**Kick-off: miniature parallel air gripper**

Builders of pick-and-place robots handle small parts on crowded tool plates. They need a two-finger parallel gripper that can hold a part from outside or from inside, working from ordinary shop air. Plan for 5,000 a year.

**Fit**
- Grippers sit side by side: at most 11 mm thick, 25 mm wide and 70 mm long overall, without air fittings. Mass at most 35 g.
- Tool holder: an 8 mm H8 socket for a 12 mm shank, with a set screw about 5 mm in. Some users bolt on flat instead, with two M3 threads 12 mm apart through the thickness.
- Air: two M3 ports on one narrow side.
- Customers' jaws fit 4 x 4 mm fingers with two M2 threads 5 mm apart, the first 2.5 mm from the tip. They need 12 mm of clear finger.
- Bare fingers stand 12 mm apart when open, and must still grip an 8 mm part when closed.

**Performance**
- At 0.5 MPa, each finger grips with at least 6.1 N opening and 3.3 N closing, on jaws reaching up to 20 mm past the gripper's front.
- Both fingers move together, so the part is centred.
- It works from 0.15 to 0.7 MPa on filtered, unoiled air, at 180 cycles a minute, from -10 to 60 °C.

**Loads**
- 14 N at a finger's tip in the gripping direction, and 10 N pulling along the finger.
- A 50 N knock across the thickness, on a jaw 20 mm past the front, must not bend or loosen anything.

**Making it**
We are a pneumatics maker with our own machining, grinding and assembly. The usual outside firms supply castings, forgings, pressings, extrusions, plastic and rubber mouldings, sintered parts, heat treatment, coatings and catalogue components.

# The design

## What 11 mm of thickness and 3.3 N of closing force demand

Closing is the hard direction if the rod leaves through the pressurised front chamber, because air then pushes only on the ring round it. I allow 1.5 N for running seal drag.

A 6 mm bore with a 3.94 mm rod gives, at 0.5 MPa:
- opening: 0.5 × π/4 × 6² = 14.1 N
- closing: 0.5 × π/4 × (6² − 3.94²) = 8.0 N

Each finger gets half, times the linkage's ratio. That ratio is lowest near the open end, at about 1.2. This leaves (14.1 − 1.5)/2 × 1.2 = 7.6 N opening and (8.0 − 1.5)/2 × 1.2 = 3.9 N closing, before pivot friction.

## Choosing the layout

| Choice | Alternative | Why it loses |
|---|---|---|
| 6 mm bore | 5 mm | With the same levers, 9.8 N of thrust leaves (9.8 − 1.5)/2 × 1.2 = 5.0 N opening, under 6.1 N |
| | 8 mm | Uses 1.8 times the air on the full bore for force nobody asked for; a 9 mm cap recess leaves 1 mm walls in 11 mm |
| Two bell-crank levers on one rod | Wedge in the fingers | At the same 2.6 mm stroke the face stands at 38°. With friction of 0.15 it leaves (8.0 − 1.5)/2 × 0.94 = 3.1 N closing. A longer stroke cures that, but inclined hooks must still be ground to pull both ways |
| | Two crosswise pistons with a pinion | Two bores to seal, and a gear to centre the part |
| Fingers on balls | Plain slide | The longest foot that fits 25 mm is about 10.5 mm. With a jaw at 20 mm, friction is then 2 × 0.15 × 21/7 = 0.9 of the grip, which leaves 3.9/1.9 = 2.1 N closing |
| Guide held by a skirt under the body | Screws in the guide's front | Beside the ball tracks only 2.5 mm of metal is left, even at 11 mm thick; an M2 countersunk head is 3 mm |

## One pin moves both fingers

The lever pivots stand 5.25 mm either side of the piston's axis. Their inner arms end in forks that overlap in a 1.6 mm slot in the rod's nose, and one 2 mm pin drives both. The outer arms are 4.5 mm long and end in balls, which work in sockets in the fingers' feet.

A 2.6 mm piston stroke moves each finger 2.05 mm. The extra 0.05 mm closes the gap to 7.9 mm before play, and is meant to grip an 8 mm part before the piston reaches its stop.

The levers are hardened 17-4PH. The worst case is an inside grip near the closed end at 0.7 MPa, where a ball pushes with about 14.8 N. The 1.1 mm neck then sees 14.8 × 1/(π × 1.1³/32) = 113 MPa, and a fork prong 11.1 × 1.17/(0.7 × 0.82²/6) = 165 MPa.

## Ball rows in a 7.5 mm foot

Each finger runs on two rows of five 1.2 mm balls. Screwed plates at the ends of the foot leave 7.1 mm for 6.0 mm of balls. A row rolls half as far as its finger, so it needs 1.03 mm of the 1.1 mm free. At 0.7 MPa the bumper squashes 0.16 mm, which makes it (2.05 + 0.16/1.2)/2 = 1.09 mm and leaves only 0.01 mm. Tolerances can use that up, so the foot must grow outwards before release. A sixth ball would not go in.

The tracks are gothic arches touching at 45°, so a row carries load along the finger and across it. With 14 N at the tip, the moment at the rows is about 224 N mm, and an end ball takes 224 × 2.42/29.3 = 18.5 N. Guide and fingers are therefore 440C at 58 HRC, with ground tracks.

## Holding the guide from one side

The skirt is 18.3 mm wide, 6.5 mm long and 2 mm thick. It is let into the body's underside and held by two M2 screws, which thread into both cheeks of the lever pocket. It also shuts in the lever shafts.

The 50 N knock acts 24 mm from the seam: 50 × 24/(18.3 × 2²/6) = 98 MPa at the skirt's root, before the fillet's local effect. Two dowels set the guide sideways. Their slots are longer in height, so they do not fight the skirt.

## Sealing without losing the closing force

The piston and rod O-rings have 1 mm cords in gaps of 0.875 and 0.88 mm. That is about 12% squeeze before stretch thins them, which is low on purpose, because drag comes straight off the closing force.

The rear port opens into a 6.4 mm mouth behind the 6 mm bore, so the piston seal passes it untouched at assembly. A urethane ring cushions the opening stop. An acetal cap shuts the rear chamber and stops the closing stroke.

Two crossed grooves in the urethane ring's front face, 2.2 mm wide and 0.1 mm deep, let the closing air under it. A plain face could seal against its seat and leave the air only 7 mm² to push on, too little to start at 0.15 MPa. The grooves leave 3.0 of 8.0 mm² touching, so the air has at least 16.1 − 3.0 = 13.1 mm².

At 0.7 MPa the opening thrust of 19.8 N presses the grooves shut, and the ring squashes about 0.1 + 0.1 × 5/8 = 0.16 mm, against 0.1 mm for a plain one. Keeping them shut takes 19.8 × 3/8 = 7.4 N, far more than the drag can hold, so they open again once the rear chamber is vented.

## Pieces, materials and processes

| Piece | Material | Process | What it asks of the shape |
|---|---|---|---|
| Body | Aluminium 6063-T6 | Sawn extrusion, bored, milled, hard anodised | Label recesses run full length; stepped bores all open to the rear |
| Guide | Stainless 440C | Milled, hardened, ground | Channel and tracks run right through |
| Finger (2) | Stainless 440C | Milled, tapped, hardened, ground | Open tracks; threads cut while soft |
| Lever (2) | Stainless 17-4PH | Investment cast, milled, hardened, ground | Solid blank; fork milled afterwards |
| Piston | Stainless 303 | Turned, cross-reamed, slit | Rod and seal groove on one axis |
| Ball stopper (4) | Stainless 304 | Stamped, countersunk | One thickness, rounded corners |
| Seal holder | Brass C360 | Turned | Lead-in for pressing |
| Bumper | Urethane rubber | Compression moulded | Flat ring without undercuts, grooved on one face |
| Cap | Acetal | Turned | No parting line across the gasket groove |
| End boss | Aluminium 6061-T6 | Sawn bar, turned, drilled, anodised | Shank and pilot in line |

Balls, O-rings, screws, the needle roller for the centre pin, and the 2 × 6 mm pins used as both shafts and dowels are bought.

A solid block of the body's outline weighs 14 g in aluminium and 40 g in steel, so the mass limit settles that material.

## Building from the rear, then the front

1. Put in the rod seal and press in its holder.
2. Fit pin, seal and bumper to the piston, with the bumper's grooves to the front, and push it in from the rear.
3. Add the cap with its gasket, then the end boss and its screws.
4. Hook each lever onto the centre pin at a slant and swing it into the pocket, then slip in both shafts from below.
5. Press in the dowels.
6. Fit the inner stoppers to the fingers, slide these into the guide, load the balls and fit the outer stoppers.
7. Push the guide on and tighten its two screws.

Sliding parts are greased at assembly, as the air carries no oil.

## Verdict against the brief

| Target | Verdict |
|---|---|
| 25 × 11 × 70 mm | Met: about 21 × 10 × 60 mm, stoppers included |
| 35 g | Met: about 26 g without the end boss, which adds 1.35 cm³ × 2.7 = 3.6 g |
| Shank, mounting threads, ports, jaw threads | Met: 8 f8 shank 12 mm long, relieved 2.8 to 7 mm in for the set screw; M3 mounts 12 mm apart; two M3 ports on one side; M2 5 mm apart, 2.5 mm from the tip |
| 12 mm clear finger | Met: 13.4 mm |
| Gap 12 mm open, grips 8 mm | Open met: 12.0 mm, and up to 0.3 mm more as the bumper squashes. Grip on 8 mm not shown: 0.05 mm of overtravel less about 0.04 mm of play leaves only 0.01 mm a finger for the tolerances of the piston's stop. Sum these, then shorten the piston's tail to suit. The closed fingers' inner stoppers are only 0.08 mm apart, so each foot's inner end must also move outwards, and its outer end further still |
| 6.1 N opening, 3.3 N closing | To be tested; estimates after friction are 6.6 and 3.5 N |
| Centring | Met: one pin drives both levers |
| 0.15 to 0.7 MPa | To be tested; 1.9 N drag from rest needs 1.9/16.1 = 0.12 MPa closing, or 1.9/13.1 = 0.145 MPa if the bumper seals wherever it touches its seat. Without its grooves that would be 1.9/7 = 0.27 MPa, a miss |
| 180 cycles a minute, −10 to 60 °C | To be tested, with outside flow restrictors |
| 14 N across, 10 N along | Strength met: 14 N gives 20 MPa in the finger at its jaw thread and 165 × 14/14.8 = 156 MPa in the lever's fork, where yield is about 1,900 and 1,000 MPa; 10 N puts 1 + 10 × 1.75 × 2.42/29.3 = 2.4 N on an end ball; track wear to be tested |
| 50 N knock | Not shown: the tracks may dent, and the end boss's screws are still to be worked out for 50 × 49.8 = 2,490 N mm; then to be tested |
| 5,000 a year | Processes suit it; machine hours and cost not worked out yet |

Weak spots, the first three still open:
- **Knocks.** The skirt holds the guide on one side only. I estimate 350 N on each guide screw against 500 N of preload. Each ball sees about 50 × 21.25/4.05/5 = 52 N, which may dent the tracks. The contact stress must be worked out, and the balls enlarged or the rows spread if it is too high.
- **Seals.** The light squeeze leaves little margin against leaks, so every unit is tested for leakage and lowest working pressure. The least squeeze over all tolerances is still to be calculated.
- **Air failure.** Only air holds the grip, so a lost supply can drop the part. The instructions tell users to keep people clear wherever a dropped part could hurt them. We must ask the robot builders whether they need check valves to hold the grip; none is in the model.
- **Service.** Guide, fingers and balls are replaced as a matched set.

design.py (build123d, millimetres) builds the pieces and their assembly, and ends with product, the parts list, where each made piece names the folder of its shop programs. Its other words: bodies: what moves as one, the first standing still; joins: how the copies of a body hold; joints: a tree, each at 0 in the pose drawn; holds_by: the pair that keeps a setting, or hand, or load; stops: copies that meet at the end of a range; loops: pins that close a linkage; order: each copy with the way it comes from, and how far; show: about six seconds of the product at work; stands: false if it is held, hung or bolted down; mounted: what a wall, door or bench holds; along: threaded on before the wire is fixed; part_of: the larger machine; yearly: how many are made in a year; spec: the ratings, loads, sizes and flows of such a product; turn: leaves its place by turning.

FILE: design.py
"""Parallel air gripper: 6 mm bore, double acting, 4 mm stroke, with an end boss."""
from math import asin, cos, degrees, pi, radians, sin, sqrt, tan

from build123d import *

# The piston's axis is y; y = 0 is the seam between guide and body, and the fingers point to -y.

# Body
WIDTH, HEIGHT, BODY_L = 20, 10, 25.8
LABEL_W, LABEL_DEPTH = 6, 0.2  # on both broad faces
MOUNT_PITCH, MOUNT_Y = 12, 9.3  # ISO metric M3 x 0.5, through
PORTS = [(13.7, 1.3), (21.4, -1.3)]  # (y, z) of the closing and the opening port, ISO metric M3 x 0.5
PORT_THREAD, PORT_DRILL, PASSAGE_D, PASSAGE_L = 4.5, 5.5, 1.2, 8
POCKET_L, POCKET_W, POCKET_DEPTH, POCKET_R = 18, 2.1, 6.2, 0.9  # room for the levers
BORE, BORE_FLOOR, ROD_BORE = 6, 12.6, 4
MOUTH_D, MOUTH_Y, MOUTH_LEAD = 6.4, 20.5, 0.7  # the piston seal passes the rear port here untouched, then meets its lead-in
SEAT_D, SEAT_FLOOR = 5.7, 9.9  # seat of the rod seal and its holder
RECESS_D, CAP_L, PILOT_L = 7, 2.7, 1  # rear recess, for the cap and the boss's pilot
CAP_Y = BODY_L - PILOT_L - CAP_L
CAP_FLOAT = 0.15  # air and piston keep the cap on the pilot, so the plate always seats on the body
LEAD_R, LEAD_L = 0.15, 0.3  # lead-in for seals and press fits

# Threads, pins and fits
M3, M2, M1_6 = 3, 2, 1.6
PITCH = {M3: 0.5, M2: 0.4, M1_6: 0.35}
DRILL_POINT = 140
FLAT_HEAD, CLEAR_HOLE = {M2: 3, M1_6: 2.35}, {M2: 2.2, M1_6: 1.7}  # countersunk heads to JCIS 10-70, holes to ISO 273 fine
PIN_D, SLIP_D, RUN_D = 2, 2.01, 2.02  # every pin, the reamed holes that carry it and those that run on it
PIN_L, PIN_OVER, PIN_CHAMFER = 6, 0.005, 0.15  # ISO 8734 (m6), for lever shafts and dowels alike
PIN_DRILL, REAM_SHORT = 1.8, 0.5  # the step that a reamer leaves in a blind hole stops the pin
PLAY, TIP_PLAY = 0.06, 0.02  # taken off what goes into an anodised bore, and off the levers' balls

# Guide
GUIDE_L, CHANNEL_W, CHANNEL_DEPTH = 4, 4.1, 2.4
FLOOR_Y = CHANNEL_DEPTH - GUIDE_L
SKIRT_W, SKIRT_L, SKIRT_T, SKIRT_R, SKIRT_GAP = 18.3, 6.5, 2, 1.3, 0.05  # let into the body's underside and cross-screwed
SKIRT_Z = SKIRT_T - HEIGHT / 2
ROOT_R, NOTCH_L, NOTCH_W, NOTCH_DEPTH = 0.4, 18.8, 1.6, 0.5  # the skirt's root, and the room for it in the body
NOTCH_Z = SKIRT_Z - ROOT_R / 2
SKIRT_SCREW_X, SKIRT_SCREW_Y, SKIRT_SCREW_L = 7.3, 4.3, 8  # M2, threaded into both cheeks of the lever pocket
SKIRT_SINK, SKIRT_THREAD, SKIRT_DRILL = 0.1, 8.7, 9.3  # depths of head, thread and hole
SKIRT_DRAW = 0.05  # the countersinks lie ahead of their threads and draw the guide onto its seat
WINDOW_L, WINDOW_W = 4.4, 2.2
DOWEL_X, DOWEL_Z, DOWEL_OUT, DOWEL_HOLE = 2.4, 3, 0.9, 1.2  # pressed into H7 seats between rod and lever shafts
DOWEL_SEAT = PIN_L - DOWEL_OUT
DOWEL_SLOT, DOWEL_SLOT_W = 0.2, 2.06  # the dowels set the guide sideways only, and the skirt sets its height
BALL_D, BALLS, BALL_PITCH, TRACK_Y = 1.2, 5, 1.21, -2.75
TRACK_R = 0.65  # gothic-arch tracks, which touch each ball at 45 degrees and run right through
RELIEF_SPAN, RELIEF_WEB, RELIEF_W = 6, 2.7, 0.4  # slits at the tracks' roots: across the guide's, between a finger's

# Fingers
FINGER, FINGER_OUT, OPEN_GAP, TRAVEL = 4, 14.2, 12, 2
OVERTRAVEL = 0.05  # more than the play of the linkage, so an 8 mm part is still gripped
JAW_PITCH, JAW_END = 5, 2.5  # ISO metric M2 x 0.4, through
FOOT_L, FOOT_T, FOOT_GAP = 7.5, 3.1, 0.1
FOOT_Y = FLOOR_Y - FOOT_GAP
FOOT_X = OPEN_GAP / 2 + FINGER - FOOT_L / 2
FINGER_L = FOOT_Y + GUIDE_L + FINGER_OUT
JAW_HOLES = [JAW_END + i * JAW_PITCH - FINGER_L for i in range(2)]
TRACK_Z = (FINGER + CHANNEL_W) / 4
SOCKET_D, SOCKET_DEPTH = 1.6, 1.6
STOPPER_L, STOPPER_W, STOPPER_T = 3.9, 2.8, 0.61  # 24 gauge strip
STOPPER_R = 0.3  # corners of a stamping
REBATE, REBATE_W = 0.2, STOPPER_W + 0.02  # its shoulder keeps a stopper square, and the outer one never leaves the channel
TRACK_L = FOOT_L - 2 * REBATE
STOPPER_SCREW_Y = -STOPPER_W / 2
STOPPER_SCREW_L, STOPPER_THREAD, STOPPER_DRILL = 2, 1.92, 2.45

# Levers
PIVOT_X, PIVOT_Y = FOOT_X - TRAVEL / 2, 2.2
LEVER_T, HUB_D, TIP_ARM, TIP_D = 2, 3.5, 4.5, SOCKET_D - TIP_PLAY
ARM_D, ARM_END_D, NECK_D, NECK_L = 1.9, 1.4, 1.1, 1
FORK_L, FORK_T, FORK_GAP, FORK_STEP, FORK_ROOT, RAKE = 6.3, 0.7, 0.05, 2.3, 5.1, 13
SWING = degrees(asin(TRAVEL / 2 / TIP_ARM))
SWING_SHUT = degrees(asin((TRAVEL / 2 + OVERTRAVEL) / TIP_ARM))
SHAFT_HOLE = 8.3  # the shafts slip in and the skirt keeps them; a magnet draws them for service

# Piston, seals and cap
PIN_Y = PIVOT_Y + PIVOT_X * tan(radians(RAKE - SWING))
STROKE = PIVOT_Y + PIVOT_X * tan(radians(RAKE + SWING_SHUT)) - PIN_Y
ROD_D, SLOT_END, SLOT_W = ROD_BORE - PLAY, 2.2, 2 * (FORK_T + 2 * FORK_GAP)
NOSE_D, NOSE_L, NOSE_END, NOSE_LEAD = 3.7, 1.8, 2.4, 0.5  # the slotted nose passes the rod seal without squeezing it
CENTRE_PIN_L = 3.8  # a needle roller with domed ends, shut in by the rod's bore
HOLDER_L, HOLDER_BORE, HOLDER_GRIP, FLANGE_D, FLANGE_T = 1.4, 4.1, 0.03, BORE - PLAY, 0.5
BUMPER_D, BUMPER_BORE, BUMPER_T = 5.2, 3.5, 1  # urethane, 90 Shore A
VENT_W, VENT_DEPTH = 2.2, 0.1  # crossed grooves that let the closing air under the bumper's front face
BUMPER_Y = BORE_FLOOR + FLANGE_T
HEAD_D, HEAD_L, TAIL_D = 5.9, 3.4, 3
HEAD_AT = BUMPER_Y + BUMPER_T - PIN_Y  # from the centre pin
TAIL_AT = CAP_Y - STROKE - PIN_Y
SEAL, ROD_SEAL, GROOVE_D, GROOVE_W = (4, 1), (3.8, 1), 4.25, 1.4  # O-rings (bore, cord): greased NBR of 60 Shore A for low drag, squeezed 11% once stretched
GASKET, CAP_D, CAP_GROOVE_D, CAP_GROOVE_W = (5.5, 0.8), 6.9, 5.7, 1.1

# End boss
PLATE_T, BOSS_D, BOSS_L = 4, 7.97, 12  # anodised, the shank is 8 f8 (ISO 286) and slides into an 8 H8 bore
BAND_D, BAND_FROM, BAND_TO, BOSS_CHAMFER = 7.7, 2.8, 7, 0.2
BOSS_SCREWS = [(7, 2.1), (-7, -2.1)]  # (x, z), on the diagonal that misses the port
BOSS_SCREW_L, BOSS_CBORE, BOSS_CBORE_DEPTH, BOSS_THREAD, BOSS_DRILL = 6, 4.2, 2.2, 5, 6.2

BELOW = (Align.CENTER, Align.CENTER, Align.MAX)
ABOVE = (Align.CENTER, Align.CENTER, Align.MIN)
SIDES = (1, -1)


def facing(way, points):
    """Places on a face whose outward normal is way."""
    return Locations(*[Plane(point, z_dir=way) for point in points])


def point_length(d):
    return d / 2 / tan(radians(DRILL_POINT / 2))


def flat_hole(d, depth):
    Cylinder(d / 2, depth, align=BELOW, mode=Mode.SUBTRACT)


def drilled_hole(d, depth):
    flat_hole(d, depth)
    with Locations((0, 0, -depth)):
        Cone(0, d / 2, point_length(d), align=BELOW, mode=Mode.SUBTRACT)


def tapped_hole(d, thread, depth, core=drilled_hole):
    core(d - PITCH[d], depth)
    flat_hole(d, thread)


def reamed_hole(d, depth):
    drilled_hole(PIN_DRILL, depth + REAM_SHORT)
    flat_hole(d, depth)


def turned(profile, mode=Mode.ADD):
    """Revolves (radius, y) points about the y axis."""
    revolve(Face(Wire.make_polygon(profile)), Axis.Y, mode=mode)


def track_outline():
    """Section of a ball track: half lies in the guide and half in a finger."""
    offset = (TRACK_R - BALL_D / 2) / sqrt(2)
    with BuildSketch() as outline:
        Rectangle(2 * TRACK_R, 2 * TRACK_R)
        for x in SIDES:
            for y in SIDES:
                with Locations((x * offset, y * offset)):
                    Circle(TRACK_R, mode=Mode.INTERSECT)
    return outline.sketch


def skirt_outline(gap=0):
    with BuildSketch() as outline:
        Rectangle(SKIRT_W + 2 * gap, SKIRT_L + gap, align=(Align.CENTER, Align.MIN))
        fillet(outline.vertices().group_by(Axis.Y)[-1], SKIRT_R)
    return outline.sketch


BORE_PROFILE = [
    (RECESS_D / 2 + LEAD_R, BODY_L), (RECESS_D / 2, BODY_L - LEAD_L), (RECESS_D / 2, CAP_Y - CAP_FLOAT),
    (MOUTH_D / 2, CAP_Y - CAP_FLOAT), (MOUTH_D / 2, MOUTH_Y), (BORE / 2, MOUTH_Y - MOUTH_LEAD), (BORE / 2, BORE_FLOOR + LEAD_L),
    (SEAT_D / 2, BORE_FLOOR), (SEAT_D / 2, SEAT_FLOOR), (ROD_BORE / 2, SEAT_FLOOR)]


def make_body():
    with BuildPart() as body:
        with BuildSketch(Plane.XZ):
            Rectangle(WIDTH, HEIGHT)
            with GridLocations(0, HEIGHT, 1, 2):
                Rectangle(LABEL_W, 2 * LABEL_DEPTH, mode=Mode.SUBTRACT)
        extrude(amount=-BODY_L)
        turned([(0, BODY_L), *BORE_PROFILE, (ROD_BORE / 2, 0), (0, 0)], Mode.SUBTRACT)
        with BuildSketch(Plane.XZ):
            RectangleRounded(POCKET_L, POCKET_W, POCKET_R)
        extrude(amount=-POCKET_DEPTH, mode=Mode.SUBTRACT)
        with BuildSketch(Plane.XY.offset(-HEIGHT / 2)):
            add(skirt_outline(SKIRT_GAP))
        extrude(amount=SKIRT_T, mode=Mode.SUBTRACT)
        with BuildSketch(Plane.XZ):
            with Locations((0, NOTCH_Z)):
                SlotOverall(NOTCH_L, NOTCH_W)
        extrude(amount=-NOTCH_DEPTH, mode=Mode.SUBTRACT)
        with facing((1, 0, 0), [(WIDTH / 2, y, z) for y, z in PORTS]):
            tapped_hole(M3, PORT_THREAD, PORT_DRILL)
            flat_hole(PASSAGE_D, PASSAGE_L)
        with facing((0, 0, -1), [(s * MOUNT_PITCH / 2, MOUNT_Y, -HEIGHT / 2) for s in SIDES]):
            flat_hole(M3, HEIGHT)
        with facing((0, 0, -1), [(s * PIVOT_X, PIVOT_Y, -HEIGHT / 2) for s in SIDES]):
            reamed_hole(SLIP_D, SHAFT_HOLE)
        with facing((0, 0, -1), [(s * SKIRT_SCREW_X, SKIRT_SCREW_Y, -HEIGHT / 2) for s in SIDES]):
            tapped_hole(M2, SKIRT_THREAD, SKIRT_DRILL, flat_hole)
        with facing((0, -1, 0), [(s * DOWEL_X, 0, DOWEL_Z) for s in SIDES]):
            reamed_hole(PIN_D, DOWEL_SEAT)
        with facing((0, 1, 0), [(x, BODY_L, z) for x, z in BOSS_SCREWS]):
            tapped_hole(M2, BOSS_THREAD, BOSS_DRILL)
    return body.part


def make_guide():
    with BuildPart() as guide:
        with BuildSketch(Plane.YZ):
            Rectangle(GUIDE_L, HEIGHT, align=(Align.MAX, Align.CENTER))
            with Locations((FLOOR_Y, 0)):
                Rectangle(CHANNEL_DEPTH, CHANNEL_W, align=(Align.MAX, Align.CENTER), mode=Mode.SUBTRACT)
            with Locations(*[(TRACK_Y, s * TRACK_Z) for s in SIDES]):
                add(track_outline(), mode=Mode.SUBTRACT)
            with Locations((TRACK_Y, 0)):
                Rectangle(RELIEF_W, RELIEF_SPAN, mode=Mode.SUBTRACT)
        extrude(amount=WIDTH / 2, both=True)
        with BuildSketch(Plane.XY.offset(-HEIGHT / 2)):
            add(skirt_outline())
        extrude(amount=SKIRT_T)
        fillet(guide.edges().sort_by_distance((0, 0, SKIRT_Z))[0], ROOT_R)
        with BuildSketch(Plane.XZ):
            with GridLocations(2 * PIVOT_X, 0, 2, 1):
                SlotOverall(WINDOW_L, WINDOW_W)
        extrude(amount=-FLOOR_Y, mode=Mode.SUBTRACT)
        with BuildSketch(Plane.XZ):
            with Locations(*[(s * DOWEL_X, DOWEL_Z) for s in SIDES]):
                SlotCenterToCenter(DOWEL_SLOT, DOWEL_SLOT_W, rotation=90)
        extrude(amount=DOWEL_HOLE, mode=Mode.SUBTRACT)
        with facing((0, 0, -1), [(s * SKIRT_SCREW_X, SKIRT_SCREW_Y - SKIRT_DRAW, -HEIGHT / 2) for s in SIDES]):
            CounterSinkHole(CLEAR_HOLE[M2] / 2, FLAT_HEAD[M2] / 2 + SKIRT_SINK, SKIRT_T, 90)
    return guide.part


def make_finger():
    """The origin is the mouth of the lever's socket."""
    with BuildPart() as finger:
        with BuildSketch():
            with Locations((FOOT_L / 2, 0)):
                Rectangle(FOOT_L, FOOT_T, align=Align.MAX)
                Rectangle(FINGER, FINGER_L, align=Align.MAX)
            with GridLocations(FOOT_L, 0, 2, 1):
                Rectangle(2 * REBATE, 2 * REBATE_W, mode=Mode.SUBTRACT)
        extrude(amount=FINGER / 2, both=True)
        with BuildSketch(Plane.YZ):
            with Locations(*[(TRACK_Y - FOOT_Y, s * TRACK_Z) for s in SIDES]):
                add(track_outline())
                Rectangle(RELIEF_W, 2 * TRACK_Z - RELIEF_WEB)
        extrude(amount=FOOT_L / 2, both=True, mode=Mode.SUBTRACT)
        with facing((1, 0, 0), [(FOOT_L / 2, y, 0) for y in JAW_HOLES]):
            flat_hole(M2, FINGER)
        with facing((0, 1, 0), [(0, 0, 0)]):
            flat_hole(SOCKET_D, SOCKET_DEPTH)
        for s in SIDES:
            with facing((s, 0, 0), [(s * TRACK_L / 2, STOPPER_SCREW_Y, 0)]):
                tapped_hole(M1_6, STOPPER_THREAD, STOPPER_DRILL, flat_hole)
    return finger.part


def make_stopper():
    """Shuts both tracks at one end of a finger's foot."""
    with BuildPart() as stopper:
        with BuildSketch():
            RectangleRounded(STOPPER_L, STOPPER_W, STOPPER_R)
        extrude(amount=STOPPER_T)
        with Locations((0, 0, STOPPER_T)):
            CounterSinkHole(CLEAR_HOLE[M1_6] / 2, FLAT_HEAD[M1_6] / 2, STOPPER_T, 90)
    return stopper.part


def lever_blank(stock=0):
    """The solid bell crank about its pivot, at mid-stroke, with stock on its cheeks, neck and ball."""
    with BuildPart() as blank:
        with BuildSketch():
            Circle(HUB_D / 2)
            Rectangle(FORK_L, HUB_D, rotation=-RAKE, align=(Align.MAX, Align.CENTER))
        extrude(amount=LEVER_T / 2 + stock, both=True)
        with Locations(Plane.XZ):
            Cone(ARM_D / 2, ARM_END_D / 2, TIP_ARM - NECK_L, align=ABOVE)
        with facing((0, -1, 0), [(0, -TIP_ARM, 0)]):
            Cylinder(NECK_D / 2 + stock, NECK_L, align=BELOW)
            Sphere(TIP_D / 2 + stock)
    return blank.part


def make_lever():
    with BuildPart() as lever:
        add(lever_blank())
        with Locations(Rot(0, 0, -RAKE)):  # the two forks lap over each other
            with Locations((-FORK_STEP, 0, FORK_GAP), (-FORK_STEP, 0, FORK_GAP + FORK_T + LEVER_T)):
                Box(FORK_L, 2 * HUB_D, LEVER_T, align=(Align.MAX, Align.CENTER, Align.MAX), mode=Mode.SUBTRACT)
        with BuildSketch():
            with Locations(Rot(0, 0, -RAKE) * Pos(-FORK_L, 0)):
                SlotCenterToCenter(2 * (FORK_L - FORK_ROOT), RUN_D)
            Circle(RUN_D / 2)
        extrude(amount=LEVER_T, both=True, mode=Mode.SUBTRACT)
    return lever.part


def groove(y, width, root, rim):
    """A ring groove that starts at y."""
    turned([(root / 2, y), (rim / 2, y), (rim / 2, y + width), (root / 2, y + width)], Mode.SUBTRACT)


PISTON_PROFILE = [
    (NOSE_D / 2 - LEAD_R, -NOSE_L), (NOSE_D / 2, LEAD_L - NOSE_L), (NOSE_D / 2, NOSE_END), (ROD_D / 2, NOSE_END + NOSE_LEAD),
    (ROD_D / 2, HEAD_AT), (HEAD_D / 2 - LEAD_R, HEAD_AT), (HEAD_D / 2, HEAD_AT + LEAD_L), (HEAD_D / 2, HEAD_AT + HEAD_L)]


def make_piston():
    """Piston and rod in one. The origin is the centre pin's."""
    with BuildPart() as piston:
        turned([(0, -NOSE_L), *PISTON_PROFILE, (TAIL_D / 2, HEAD_AT + HEAD_L), (TAIL_D / 2, TAIL_AT), (0, TAIL_AT)])
        groove(HEAD_AT - BUMPER_T, BUMPER_T, BUMPER_BORE, ROD_BORE)
        groove(HEAD_AT + (HEAD_L - GROOVE_W) / 2, GROOVE_W, GROOVE_D, BORE)
        with Locations((0, SLOT_END, 0)):
            Box(BORE, NOSE_L + SLOT_END, SLOT_W, align=(Align.CENTER, Align.MAX, Align.CENTER), mode=Mode.SUBTRACT)
        Hole(SLIP_D / 2)
    return piston.part


HOLDER_PROFILE = [
    ((SEAT_D + HOLDER_GRIP - LEAD_R) / 2, -HOLDER_L), ((SEAT_D + HOLDER_GRIP) / 2, LEAD_L - HOLDER_L),
    ((SEAT_D + HOLDER_GRIP) / 2, 0), (FLANGE_D / 2, LEAD_L * (FLANGE_D - SEAT_D) / (BORE - SEAT_D)), (FLANGE_D / 2, FLANGE_T)]


def make_seal_holder():
    with BuildPart() as holder:
        turned([(HOLDER_BORE / 2, -HOLDER_L), *HOLDER_PROFILE, (HOLDER_BORE / 2, FLANGE_T)])
    return holder.part


def make_bumper():
    with BuildPart() as bumper:
        Cylinder(BUMPER_D / 2, BUMPER_T, align=ABOVE)
        Hole(BUMPER_BORE / 2)
        for x, y in ((BORE, VENT_W), (VENT_W, BORE)):
            Box(x, y, VENT_DEPTH, align=ABOVE, mode=Mode.SUBTRACT)
    return bumper.part


CAP_PROFILE = [(CAP_D / 2 - LEAD_R, 0), (CAP_D / 2, LEAD_L), (CAP_D / 2, CAP_L)]


def make_cap():
    with BuildPart() as cap:
        turned([(0, 0), *CAP_PROFILE, (0, CAP_L)])
        groove((CAP_L - CAP_GROOVE_W) / 2, CAP_GROOVE_W, CAP_GROOVE_D, RECESS_D)
    return cap.part


def make_end_boss():
    with BuildPart() as boss:
        Box(WIDTH, PLATE_T, HEIGHT, align=(Align.CENTER, Align.MIN, Align.CENTER))
        with facing((0, 1, 0), [(0, PLATE_T, 0)]):
            Cylinder(BOSS_D / 2, BOSS_L, align=ABOVE)
        chamfer(boss.edges().sort_by(Axis.Y)[-1], BOSS_CHAMFER)
        groove(PLATE_T + BAND_FROM, BAND_TO - BAND_FROM, BAND_D, HEIGHT)
        with facing((0, -1, 0), [(0, 0, 0)]):
            Cylinder((RECESS_D - PLAY) / 2, PILOT_L, align=ABOVE)
        with facing((0, 1, 0), [(x, PLATE_T, z) for x, z in BOSS_SCREWS]):
            flat_hole(CLEAR_HOLE[M2], PLATE_T)
            flat_hole(BOSS_CBORE, BOSS_CBORE_DEPTH)
    return boss.part


def make_pin():
    with BuildPart() as pin:
        Cylinder((PIN_D + PIN_OVER) / 2, PIN_L, align=ABOVE)
        chamfer(pin.edges().filter_by(GeomType.CIRCLE), PIN_CHAMFER)
    return pin.part


def make_centre_pin():
    with BuildPart() as pin:
        Sphere(CENTRE_PIN_L / 2)
        Cylinder(PIN_D / 2, 2 * CENTRE_PIN_L, mode=Mode.INTERSECT)
    return pin.part


def make_ball():
    with BuildPart() as ball:
        Sphere(BALL_D / 2)
    return ball.part


def make_o_ring(bore, cord):
    with BuildPart() as ring:
        Torus((bore + cord) / 2, cord / 2)
    return ring.part


def make_flat_screw(d, length):
    """Countersunk precision screw with a cross recess."""
    with BuildPart() as screw:
        Cylinder(d / 2, length, align=BELOW)
        Cone(d / 2, FLAT_HEAD[d] / 2, (FLAT_HEAD[d] - d) / 2, align=BELOW)
        with BuildSketch(Plane.XZ, Plane.YZ):
            Polygon((-d / 2, 0), (-d / 8, -d / 2), (d / 8, -d / 2), (d / 2, 0), align=None)
        extrude(amount=d / 8, both=True, mode=Mode.SUBTRACT)
    return screw.part


def make_boss_screw():
    """ISO 4762 M2."""
    with BuildPart() as screw:
        Cylinder(M2 / 2, BOSS_SCREW_L, align=BELOW)
        Cylinder(1.9, M2, align=ABOVE)
        with BuildSketch(Plane.XY.offset(M2)):
            RegularPolygon(0.75, 6, major_radius=False)
        extrude(amount=-1.1, mode=Mode.SUBTRACT)
    return screw.part


AXIS_Z = HEIGHT / 2

if __name__ == "__main__":
    centre = Pos(0, 0, AXIS_Z)
    along_y = Rot(-90, 0, 0)
    hands = [centre, centre * Rot(0, 180, 0)]  # right, left
    feet = [hand * Pos(FOOT_X, FOOT_Y) for hand in hands]
    foot_ends = [foot * Pos(s * TRACK_L / 2, STOPPER_SCREW_Y) * Rot(0, s * 90, 0) for foot in feet for s in SIDES]
    rows = [hand * Pos(FOOT_X, TRACK_Y, s * TRACK_Z) for hand in hands for s in SIDES]
    finger, lever, stopper, ball = make_finger(), make_lever(), make_stopper(), make_ball()
    pin, boss_screw = make_pin(), make_boss_screw()
    stopper_screw = make_flat_screw(M1_6, STOPPER_SCREW_L)
    guide_screw = make_flat_screw(M2, SKIRT_SCREW_L)
    assembly = Compound(children=[
        centre * make_body(),  # Body-1
        centre * make_guide(),  # Guide-1
        *[foot * finger for foot in feet],  # Finger
        *[end * stopper for end in foot_ends],  # Ball stopper
        *[end * Pos(0, 0, STOPPER_T) * stopper_screw for end in foot_ends],  # Stopper screw
        *[row * Pos((i - (BALLS - 1) / 2) * BALL_PITCH, 0) * ball for row in rows for i in range(BALLS)],  # Ball
        *[hand * Pos(PIVOT_X, PIVOT_Y) * Rot(0, 0, SWING) * lever for hand in hands],  # Lever
        *[centre * Pos(s * PIVOT_X, PIVOT_Y, SKIRT_Z) * pin for s in SIDES],  # Lever shaft
        centre * Pos(0, PIN_Y) * make_piston(),  # Piston-1
        centre * Pos(0, PIN_Y) * make_centre_pin(),  # Centre pin-1
        centre * Pos(0, PIN_Y + HEAD_AT + HEAD_L / 2) * along_y * make_o_ring(*SEAL),  # Piston seal-1
        centre * Pos(0, BUMPER_Y) * along_y * make_bumper(),  # Bumper-1
        centre * Pos(0, (SEAT_FLOOR + BORE_FLOOR - HOLDER_L) / 2) * along_y * make_o_ring(*ROD_SEAL),  # Rod seal-1
        centre * Pos(0, BORE_FLOOR) * make_seal_holder(),  # Seal holder-1
        centre * Pos(0, CAP_Y) * make_cap(),  # Cap-1
        centre * Pos(0, CAP_Y + CAP_L / 2) * along_y * make_o_ring(*GASKET),  # Cap gasket-1
        centre * Pos(0, BODY_L) * make_end_boss(),  # End boss-1
        *[centre * Pos(x, BODY_L + PLATE_T - BOSS_CBORE_DEPTH, z) * along_y * boss_screw for x, z in BOSS_SCREWS],  # Boss screw
        *[centre * Pos(s * DOWEL_X, -DOWEL_OUT, DOWEL_Z) * along_y * pin for s in SIDES],  # Dowel
        *[Pos(s * SKIRT_SCREW_X, SKIRT_SCREW_Y, SKIRT_SINK) * Rot(180, 0, 0) * guide_screw for s in SIDES],  # Guide screw
    ])


def copies(name, count, n=1):
    """Names of the nth set of so many copies."""
    return [f"{name}-{(n - 1) * count + i + 1}" for i in range(count)]


def put(names, way, travel):
    return {"put": names, "from": way, "travel": travel}


def flat_screw(d, length, finish):
    thread = {"male": True, "d": d, "pitch": PITCH[d], "from": [0, 0, (d - FLAT_HEAD[d]) / 2], "to": [0, 0, -length]}
    return {"bought": f"countersunk cross-recess screw JCIS 10-70 M{d}x{length}", "material": "stainless steel 304",
            "finish": finish, "threads": [thread]}


HARD_PIN = {"bought": f"hardened dowel pin ISO 8734 {PIN_D}x{PIN_L}", "material": "stainless steel 440C", "finish": "stainless steel"}
HANDS = [("right", 1, 1), ("left", 2, -1)]  # name, number of its finger and lever, side
FRONT, REAR, UNDER = [0, -1, 0], [0, 1, 0], [0, 0, -1]
RATED_MPA = 0.5

product = {
    "name": "Parallel air gripper, 6 mm bore, with end boss",
    "yearly": 5000,
    "pieces": {
        "Body": {"folder": "body", "material": "aluminium 6063-T6", "finish": "aluminium"},
        "Guide": {"folder": "guide", "material": "stainless steel 440C", "finish": "stainless steel"},
        "Finger": {"folder": "finger", "material": "stainless steel 440C", "finish": "blackened steel"},
        "Ball stopper": {"folder": "stopper", "material": "stainless steel 304", "finish": "blackened steel"},
        "Lever": {"folder": "lever", "material": "stainless steel 17-4PH", "finish": "stainless steel"},
        "Piston": {"folder": "piston", "material": "stainless steel 303", "finish": "stainless steel"},
        "Seal holder": {"folder": "seal_holder", "material": "brass C360", "finish": "brass"},
        "Bumper": {"folder": "bumper", "material": "rubber PU", "finish": "#c9953c plastic"},
        "Cap": {"folder": "cap", "material": "acetal (POM)", "finish": "black plastic"},
        "End boss": {"folder": "end_boss", "material": "aluminium 6061-T6", "finish": "#8b9096 anodised aluminium"},
        "Ball": {"bought": f"BALL {BALL_D}"},
        "Lever shaft": HARD_PIN,
        "Centre pin": {"bought": f"hardened ground needle roller {PIN_D}x{CENTRE_PIN_L}, round ends", "material": "bearing steel 100Cr6", "finish": "steel"},
        "Dowel": HARD_PIN,
        "Piston seal": {"bought": "ORING {}x{}".format(*SEAL), "material": "rubber NBR"},
        "Rod seal": {"bought": "ORING {}x{}".format(*ROD_SEAL), "material": "rubber NBR"},
        "Cap gasket": {"bought": "ORING {}x{}".format(*GASKET), "material": "rubber NBR"},
        "Boss screw": {"bought": f"ISO4762 M2x{BOSS_SCREW_L}"},
        "Guide screw": flat_screw(M2, SKIRT_SCREW_L, "stainless steel"),
        "Stopper screw": flat_screw(M1_6, STOPPER_SCREW_L, "blackened steel"),
    },
    "bodies": {
        "frame": ["Body-1"],
        "piston": ["Piston-1", "Centre pin-1", "Piston seal-1", "Bumper-1"],
        **{f"{hand} lever": [f"Lever-{n}"] for hand, n, s in HANDS},
        **{f"{hand} finger": [f"Finger-{n}", *copies("Ball stopper", 2, n), *copies("Stopper screw", 2, n), *copies("Ball", 2 * BALLS, n)]
           for hand, n, s in HANDS},
    },
    # All eight screws go in with threadlocker, which is not listed as a join
    "joins": [[copy, "Body-1", "press"] for copy in ["Seal holder-1", *copies("Dowel", 2)]],
    "joints": [
        {"name": "piston", "type": "slide", "on": "frame", "moves": "piston", "at": [0, PIN_Y, AXIS_Z], "axis": REAR,
         "range": [0, STROKE], "holds_by": "load"},
        *[{"name": f"{hand} lever", "type": "hinge", "on": "frame", "moves": f"{hand} lever", "at": [s * PIVOT_X, PIVOT_Y, AXIS_Z],
           "axis": [0, 0, -s], "range": [0, SWING + SWING_SHUT]} for hand, n, s in HANDS],
        *[{"name": f"{hand} finger", "type": "slide", "on": "frame", "moves": f"{hand} finger", "at": [s * FOOT_X, TRACK_Y, AXIS_Z],
           "axis": [-s, 0, 0], "range": [0, TRAVEL + OVERTRAVEL]} for hand, n, s in HANDS],
    ],
    "loops": [
        *[{"between": [f"{hand} lever", "piston"], "type": "slot", "at": [0, PIN_Y, AXIS_Z], "axis": [0, 0, 1],
           "along": [s * cos(radians(SWING - RAKE)), sin(radians(SWING - RAKE)), 0]} for hand, n, s in HANDS],
        *[{"between": [f"{hand} finger", f"{hand} lever"], "type": "slot", "axis": [0, 0, 1], "along": REAR,
           "at": [s * FOOT_X, PIVOT_Y - TIP_ARM * cos(radians(SWING)), AXIS_Z]} for hand, n, s in HANDS],
    ],
    # The bumper gives up to about 0.16 under pressure, which the range leaves out
    "stops": [{"joint": "piston", "at": 0, "between": ["Bumper-1", "Seal holder-1"]},
              {"joint": "piston", "at": STROKE, "between": ["Piston-1", "Cap-1"]}],
    "order": [
        {"put": ["Body-1"]},
        put(["Rod seal-1"], REAR, 20),
        put(["Seal holder-1"], REAR, 20),
        # The centre pin is slipped in with grease before the rod enters its bore
        {"group": "piston", "steps": [{"put": ["Piston-1"]}, put(["Centre pin-1"], UNDER, 6),
                                      put(["Piston seal-1"], REAR, 8), put(["Bumper-1"], FRONT, 16)]},
        put(["@piston"], REAR, 30),
        {"group": "cap", "steps": [{"put": ["Cap-1"]}, put(["Cap gasket-1"], FRONT, 5)]},
        put(["@cap"], REAR, 8),
        put(["End boss-1"], REAR, 8),
        put(copies("Boss screw", 2), REAR, 22),
        # Each fork is hooked onto the centre pin at a slant, and the lever swung about it into the pocket
        *[{**put([f"Lever-{n}"], [s, -1, 0], 10), "turn": {"at": [0, PIN_Y, AXIS_Z], "axis": [0, 0, -s], "angle": 45}} for hand, n, s in HANDS],
        put(copies("Lever shaft", 2), UNDER, 10),
        put(copies("Dowel", 2), FRONT, 8),
        *[{"group": f"{hand} finger", "steps": [
            {"put": [f"Finger-{n}"]},
            put([f"Ball stopper-{2 * n}"], [-s, 0, 0], 5),
            put([f"Stopper screw-{2 * n}"], [-s, 0, 0], 5)]} for hand, n, s in HANDS],
        {"group": "guide", "steps": [{"put": ["Guide-1"]}, *[
            put([copy], [s, 0, 0], 12) for hand, n, s in HANDS
            for copy in [f"@{hand} finger", *copies("Ball", 2 * BALLS, n),
                         f"Ball stopper-{2 * n - 1}", f"Stopper screw-{2 * n - 1}"]]]},
        put(["@guide"], FRONT, 10),
        put(copies("Guide screw", 2), UNDER, 6),
    ],
    "show": [{"move": {"piston": at}, "seconds": seconds} for seconds in (1.5, 0.8, 0.5) for at in (STROKE, 0)],
    "stands": False,
    "mounted": ["End boss-1"],
    "part_of": "pick-and-place robot",
    "spec": {
        "size": [WIDTH + 2 * (STOPPER_T - REBATE), FINGER_OUT + GUIDE_L + BODY_L + PLATE_T + BOSS_L, HEIGHT],
        "grams": 26,
        "mates": [*[["Body-1", "M3", [WIDTH / 2, y, AXIS_Z + z], [1, 0, 0]] for y, z in PORTS],
                  *[["Body-1", "M3", [s * MOUNT_PITCH / 2, MOUNT_Y, HEIGHT], [0, 0, 1]] for s in SIDES],
                  *[[f"Finger-{n}", "M2", [s * OPEN_GAP / 2, FOOT_Y + y, AXIS_Z], [-s, 0, 0]] for hand, n, s in HANDS for y in JAW_HOLES],
                  ["End boss-1", "shank 8 f8", [0, BODY_L + PLATE_T, AXIS_Z], REAR]],
        # Rated grip, opening on the whole bore and closing on the ring round the rod; each finger gets half the thrust
        "work": [{"drive": "piston", "by": "fluid", "out": f"{hand} finger", "travel": TRAVEL, "newtons": grip,
                  "rated": RATED_MPA * pi * (BORE**2 - rod**2) / 4 / 2} for hand, n, s in HANDS for grip, rod in [(6.1, 0), (3.3, ROD_D)]],
        # 14 N at a tip has the moment of the full grip at 7 bar on a 20 mm jaw; 10 N is the rated pull
        "loads": [{"in": "Body-1", "bar": 7},
                  *[{"on": f"Finger-{n}", "newtons": newtons, "way": way, "at": [s * (OPEN_GAP + FINGER) / 2, -GUIDE_L - FINGER_OUT, AXIS_Z]}
                    for hand, n, s in HANDS for newtons, way in [(14, [-s, 0, 0]), (10, FRONT)]]],
        # Each port feeds its own blind chamber; the piston seal parts the two
        "flows": [{"of": "air", "bar": 7, "in": [WIDTH / 2 - 1, y, AXIS_Z + z], "out": [ROD_BORE / 2 + 0.2, y, AXIS_Z + z],
                   "open": {"piston": at}, "bore": 1} for (y, z), at in zip(PORTS, (STROKE, 0))],
    },
}
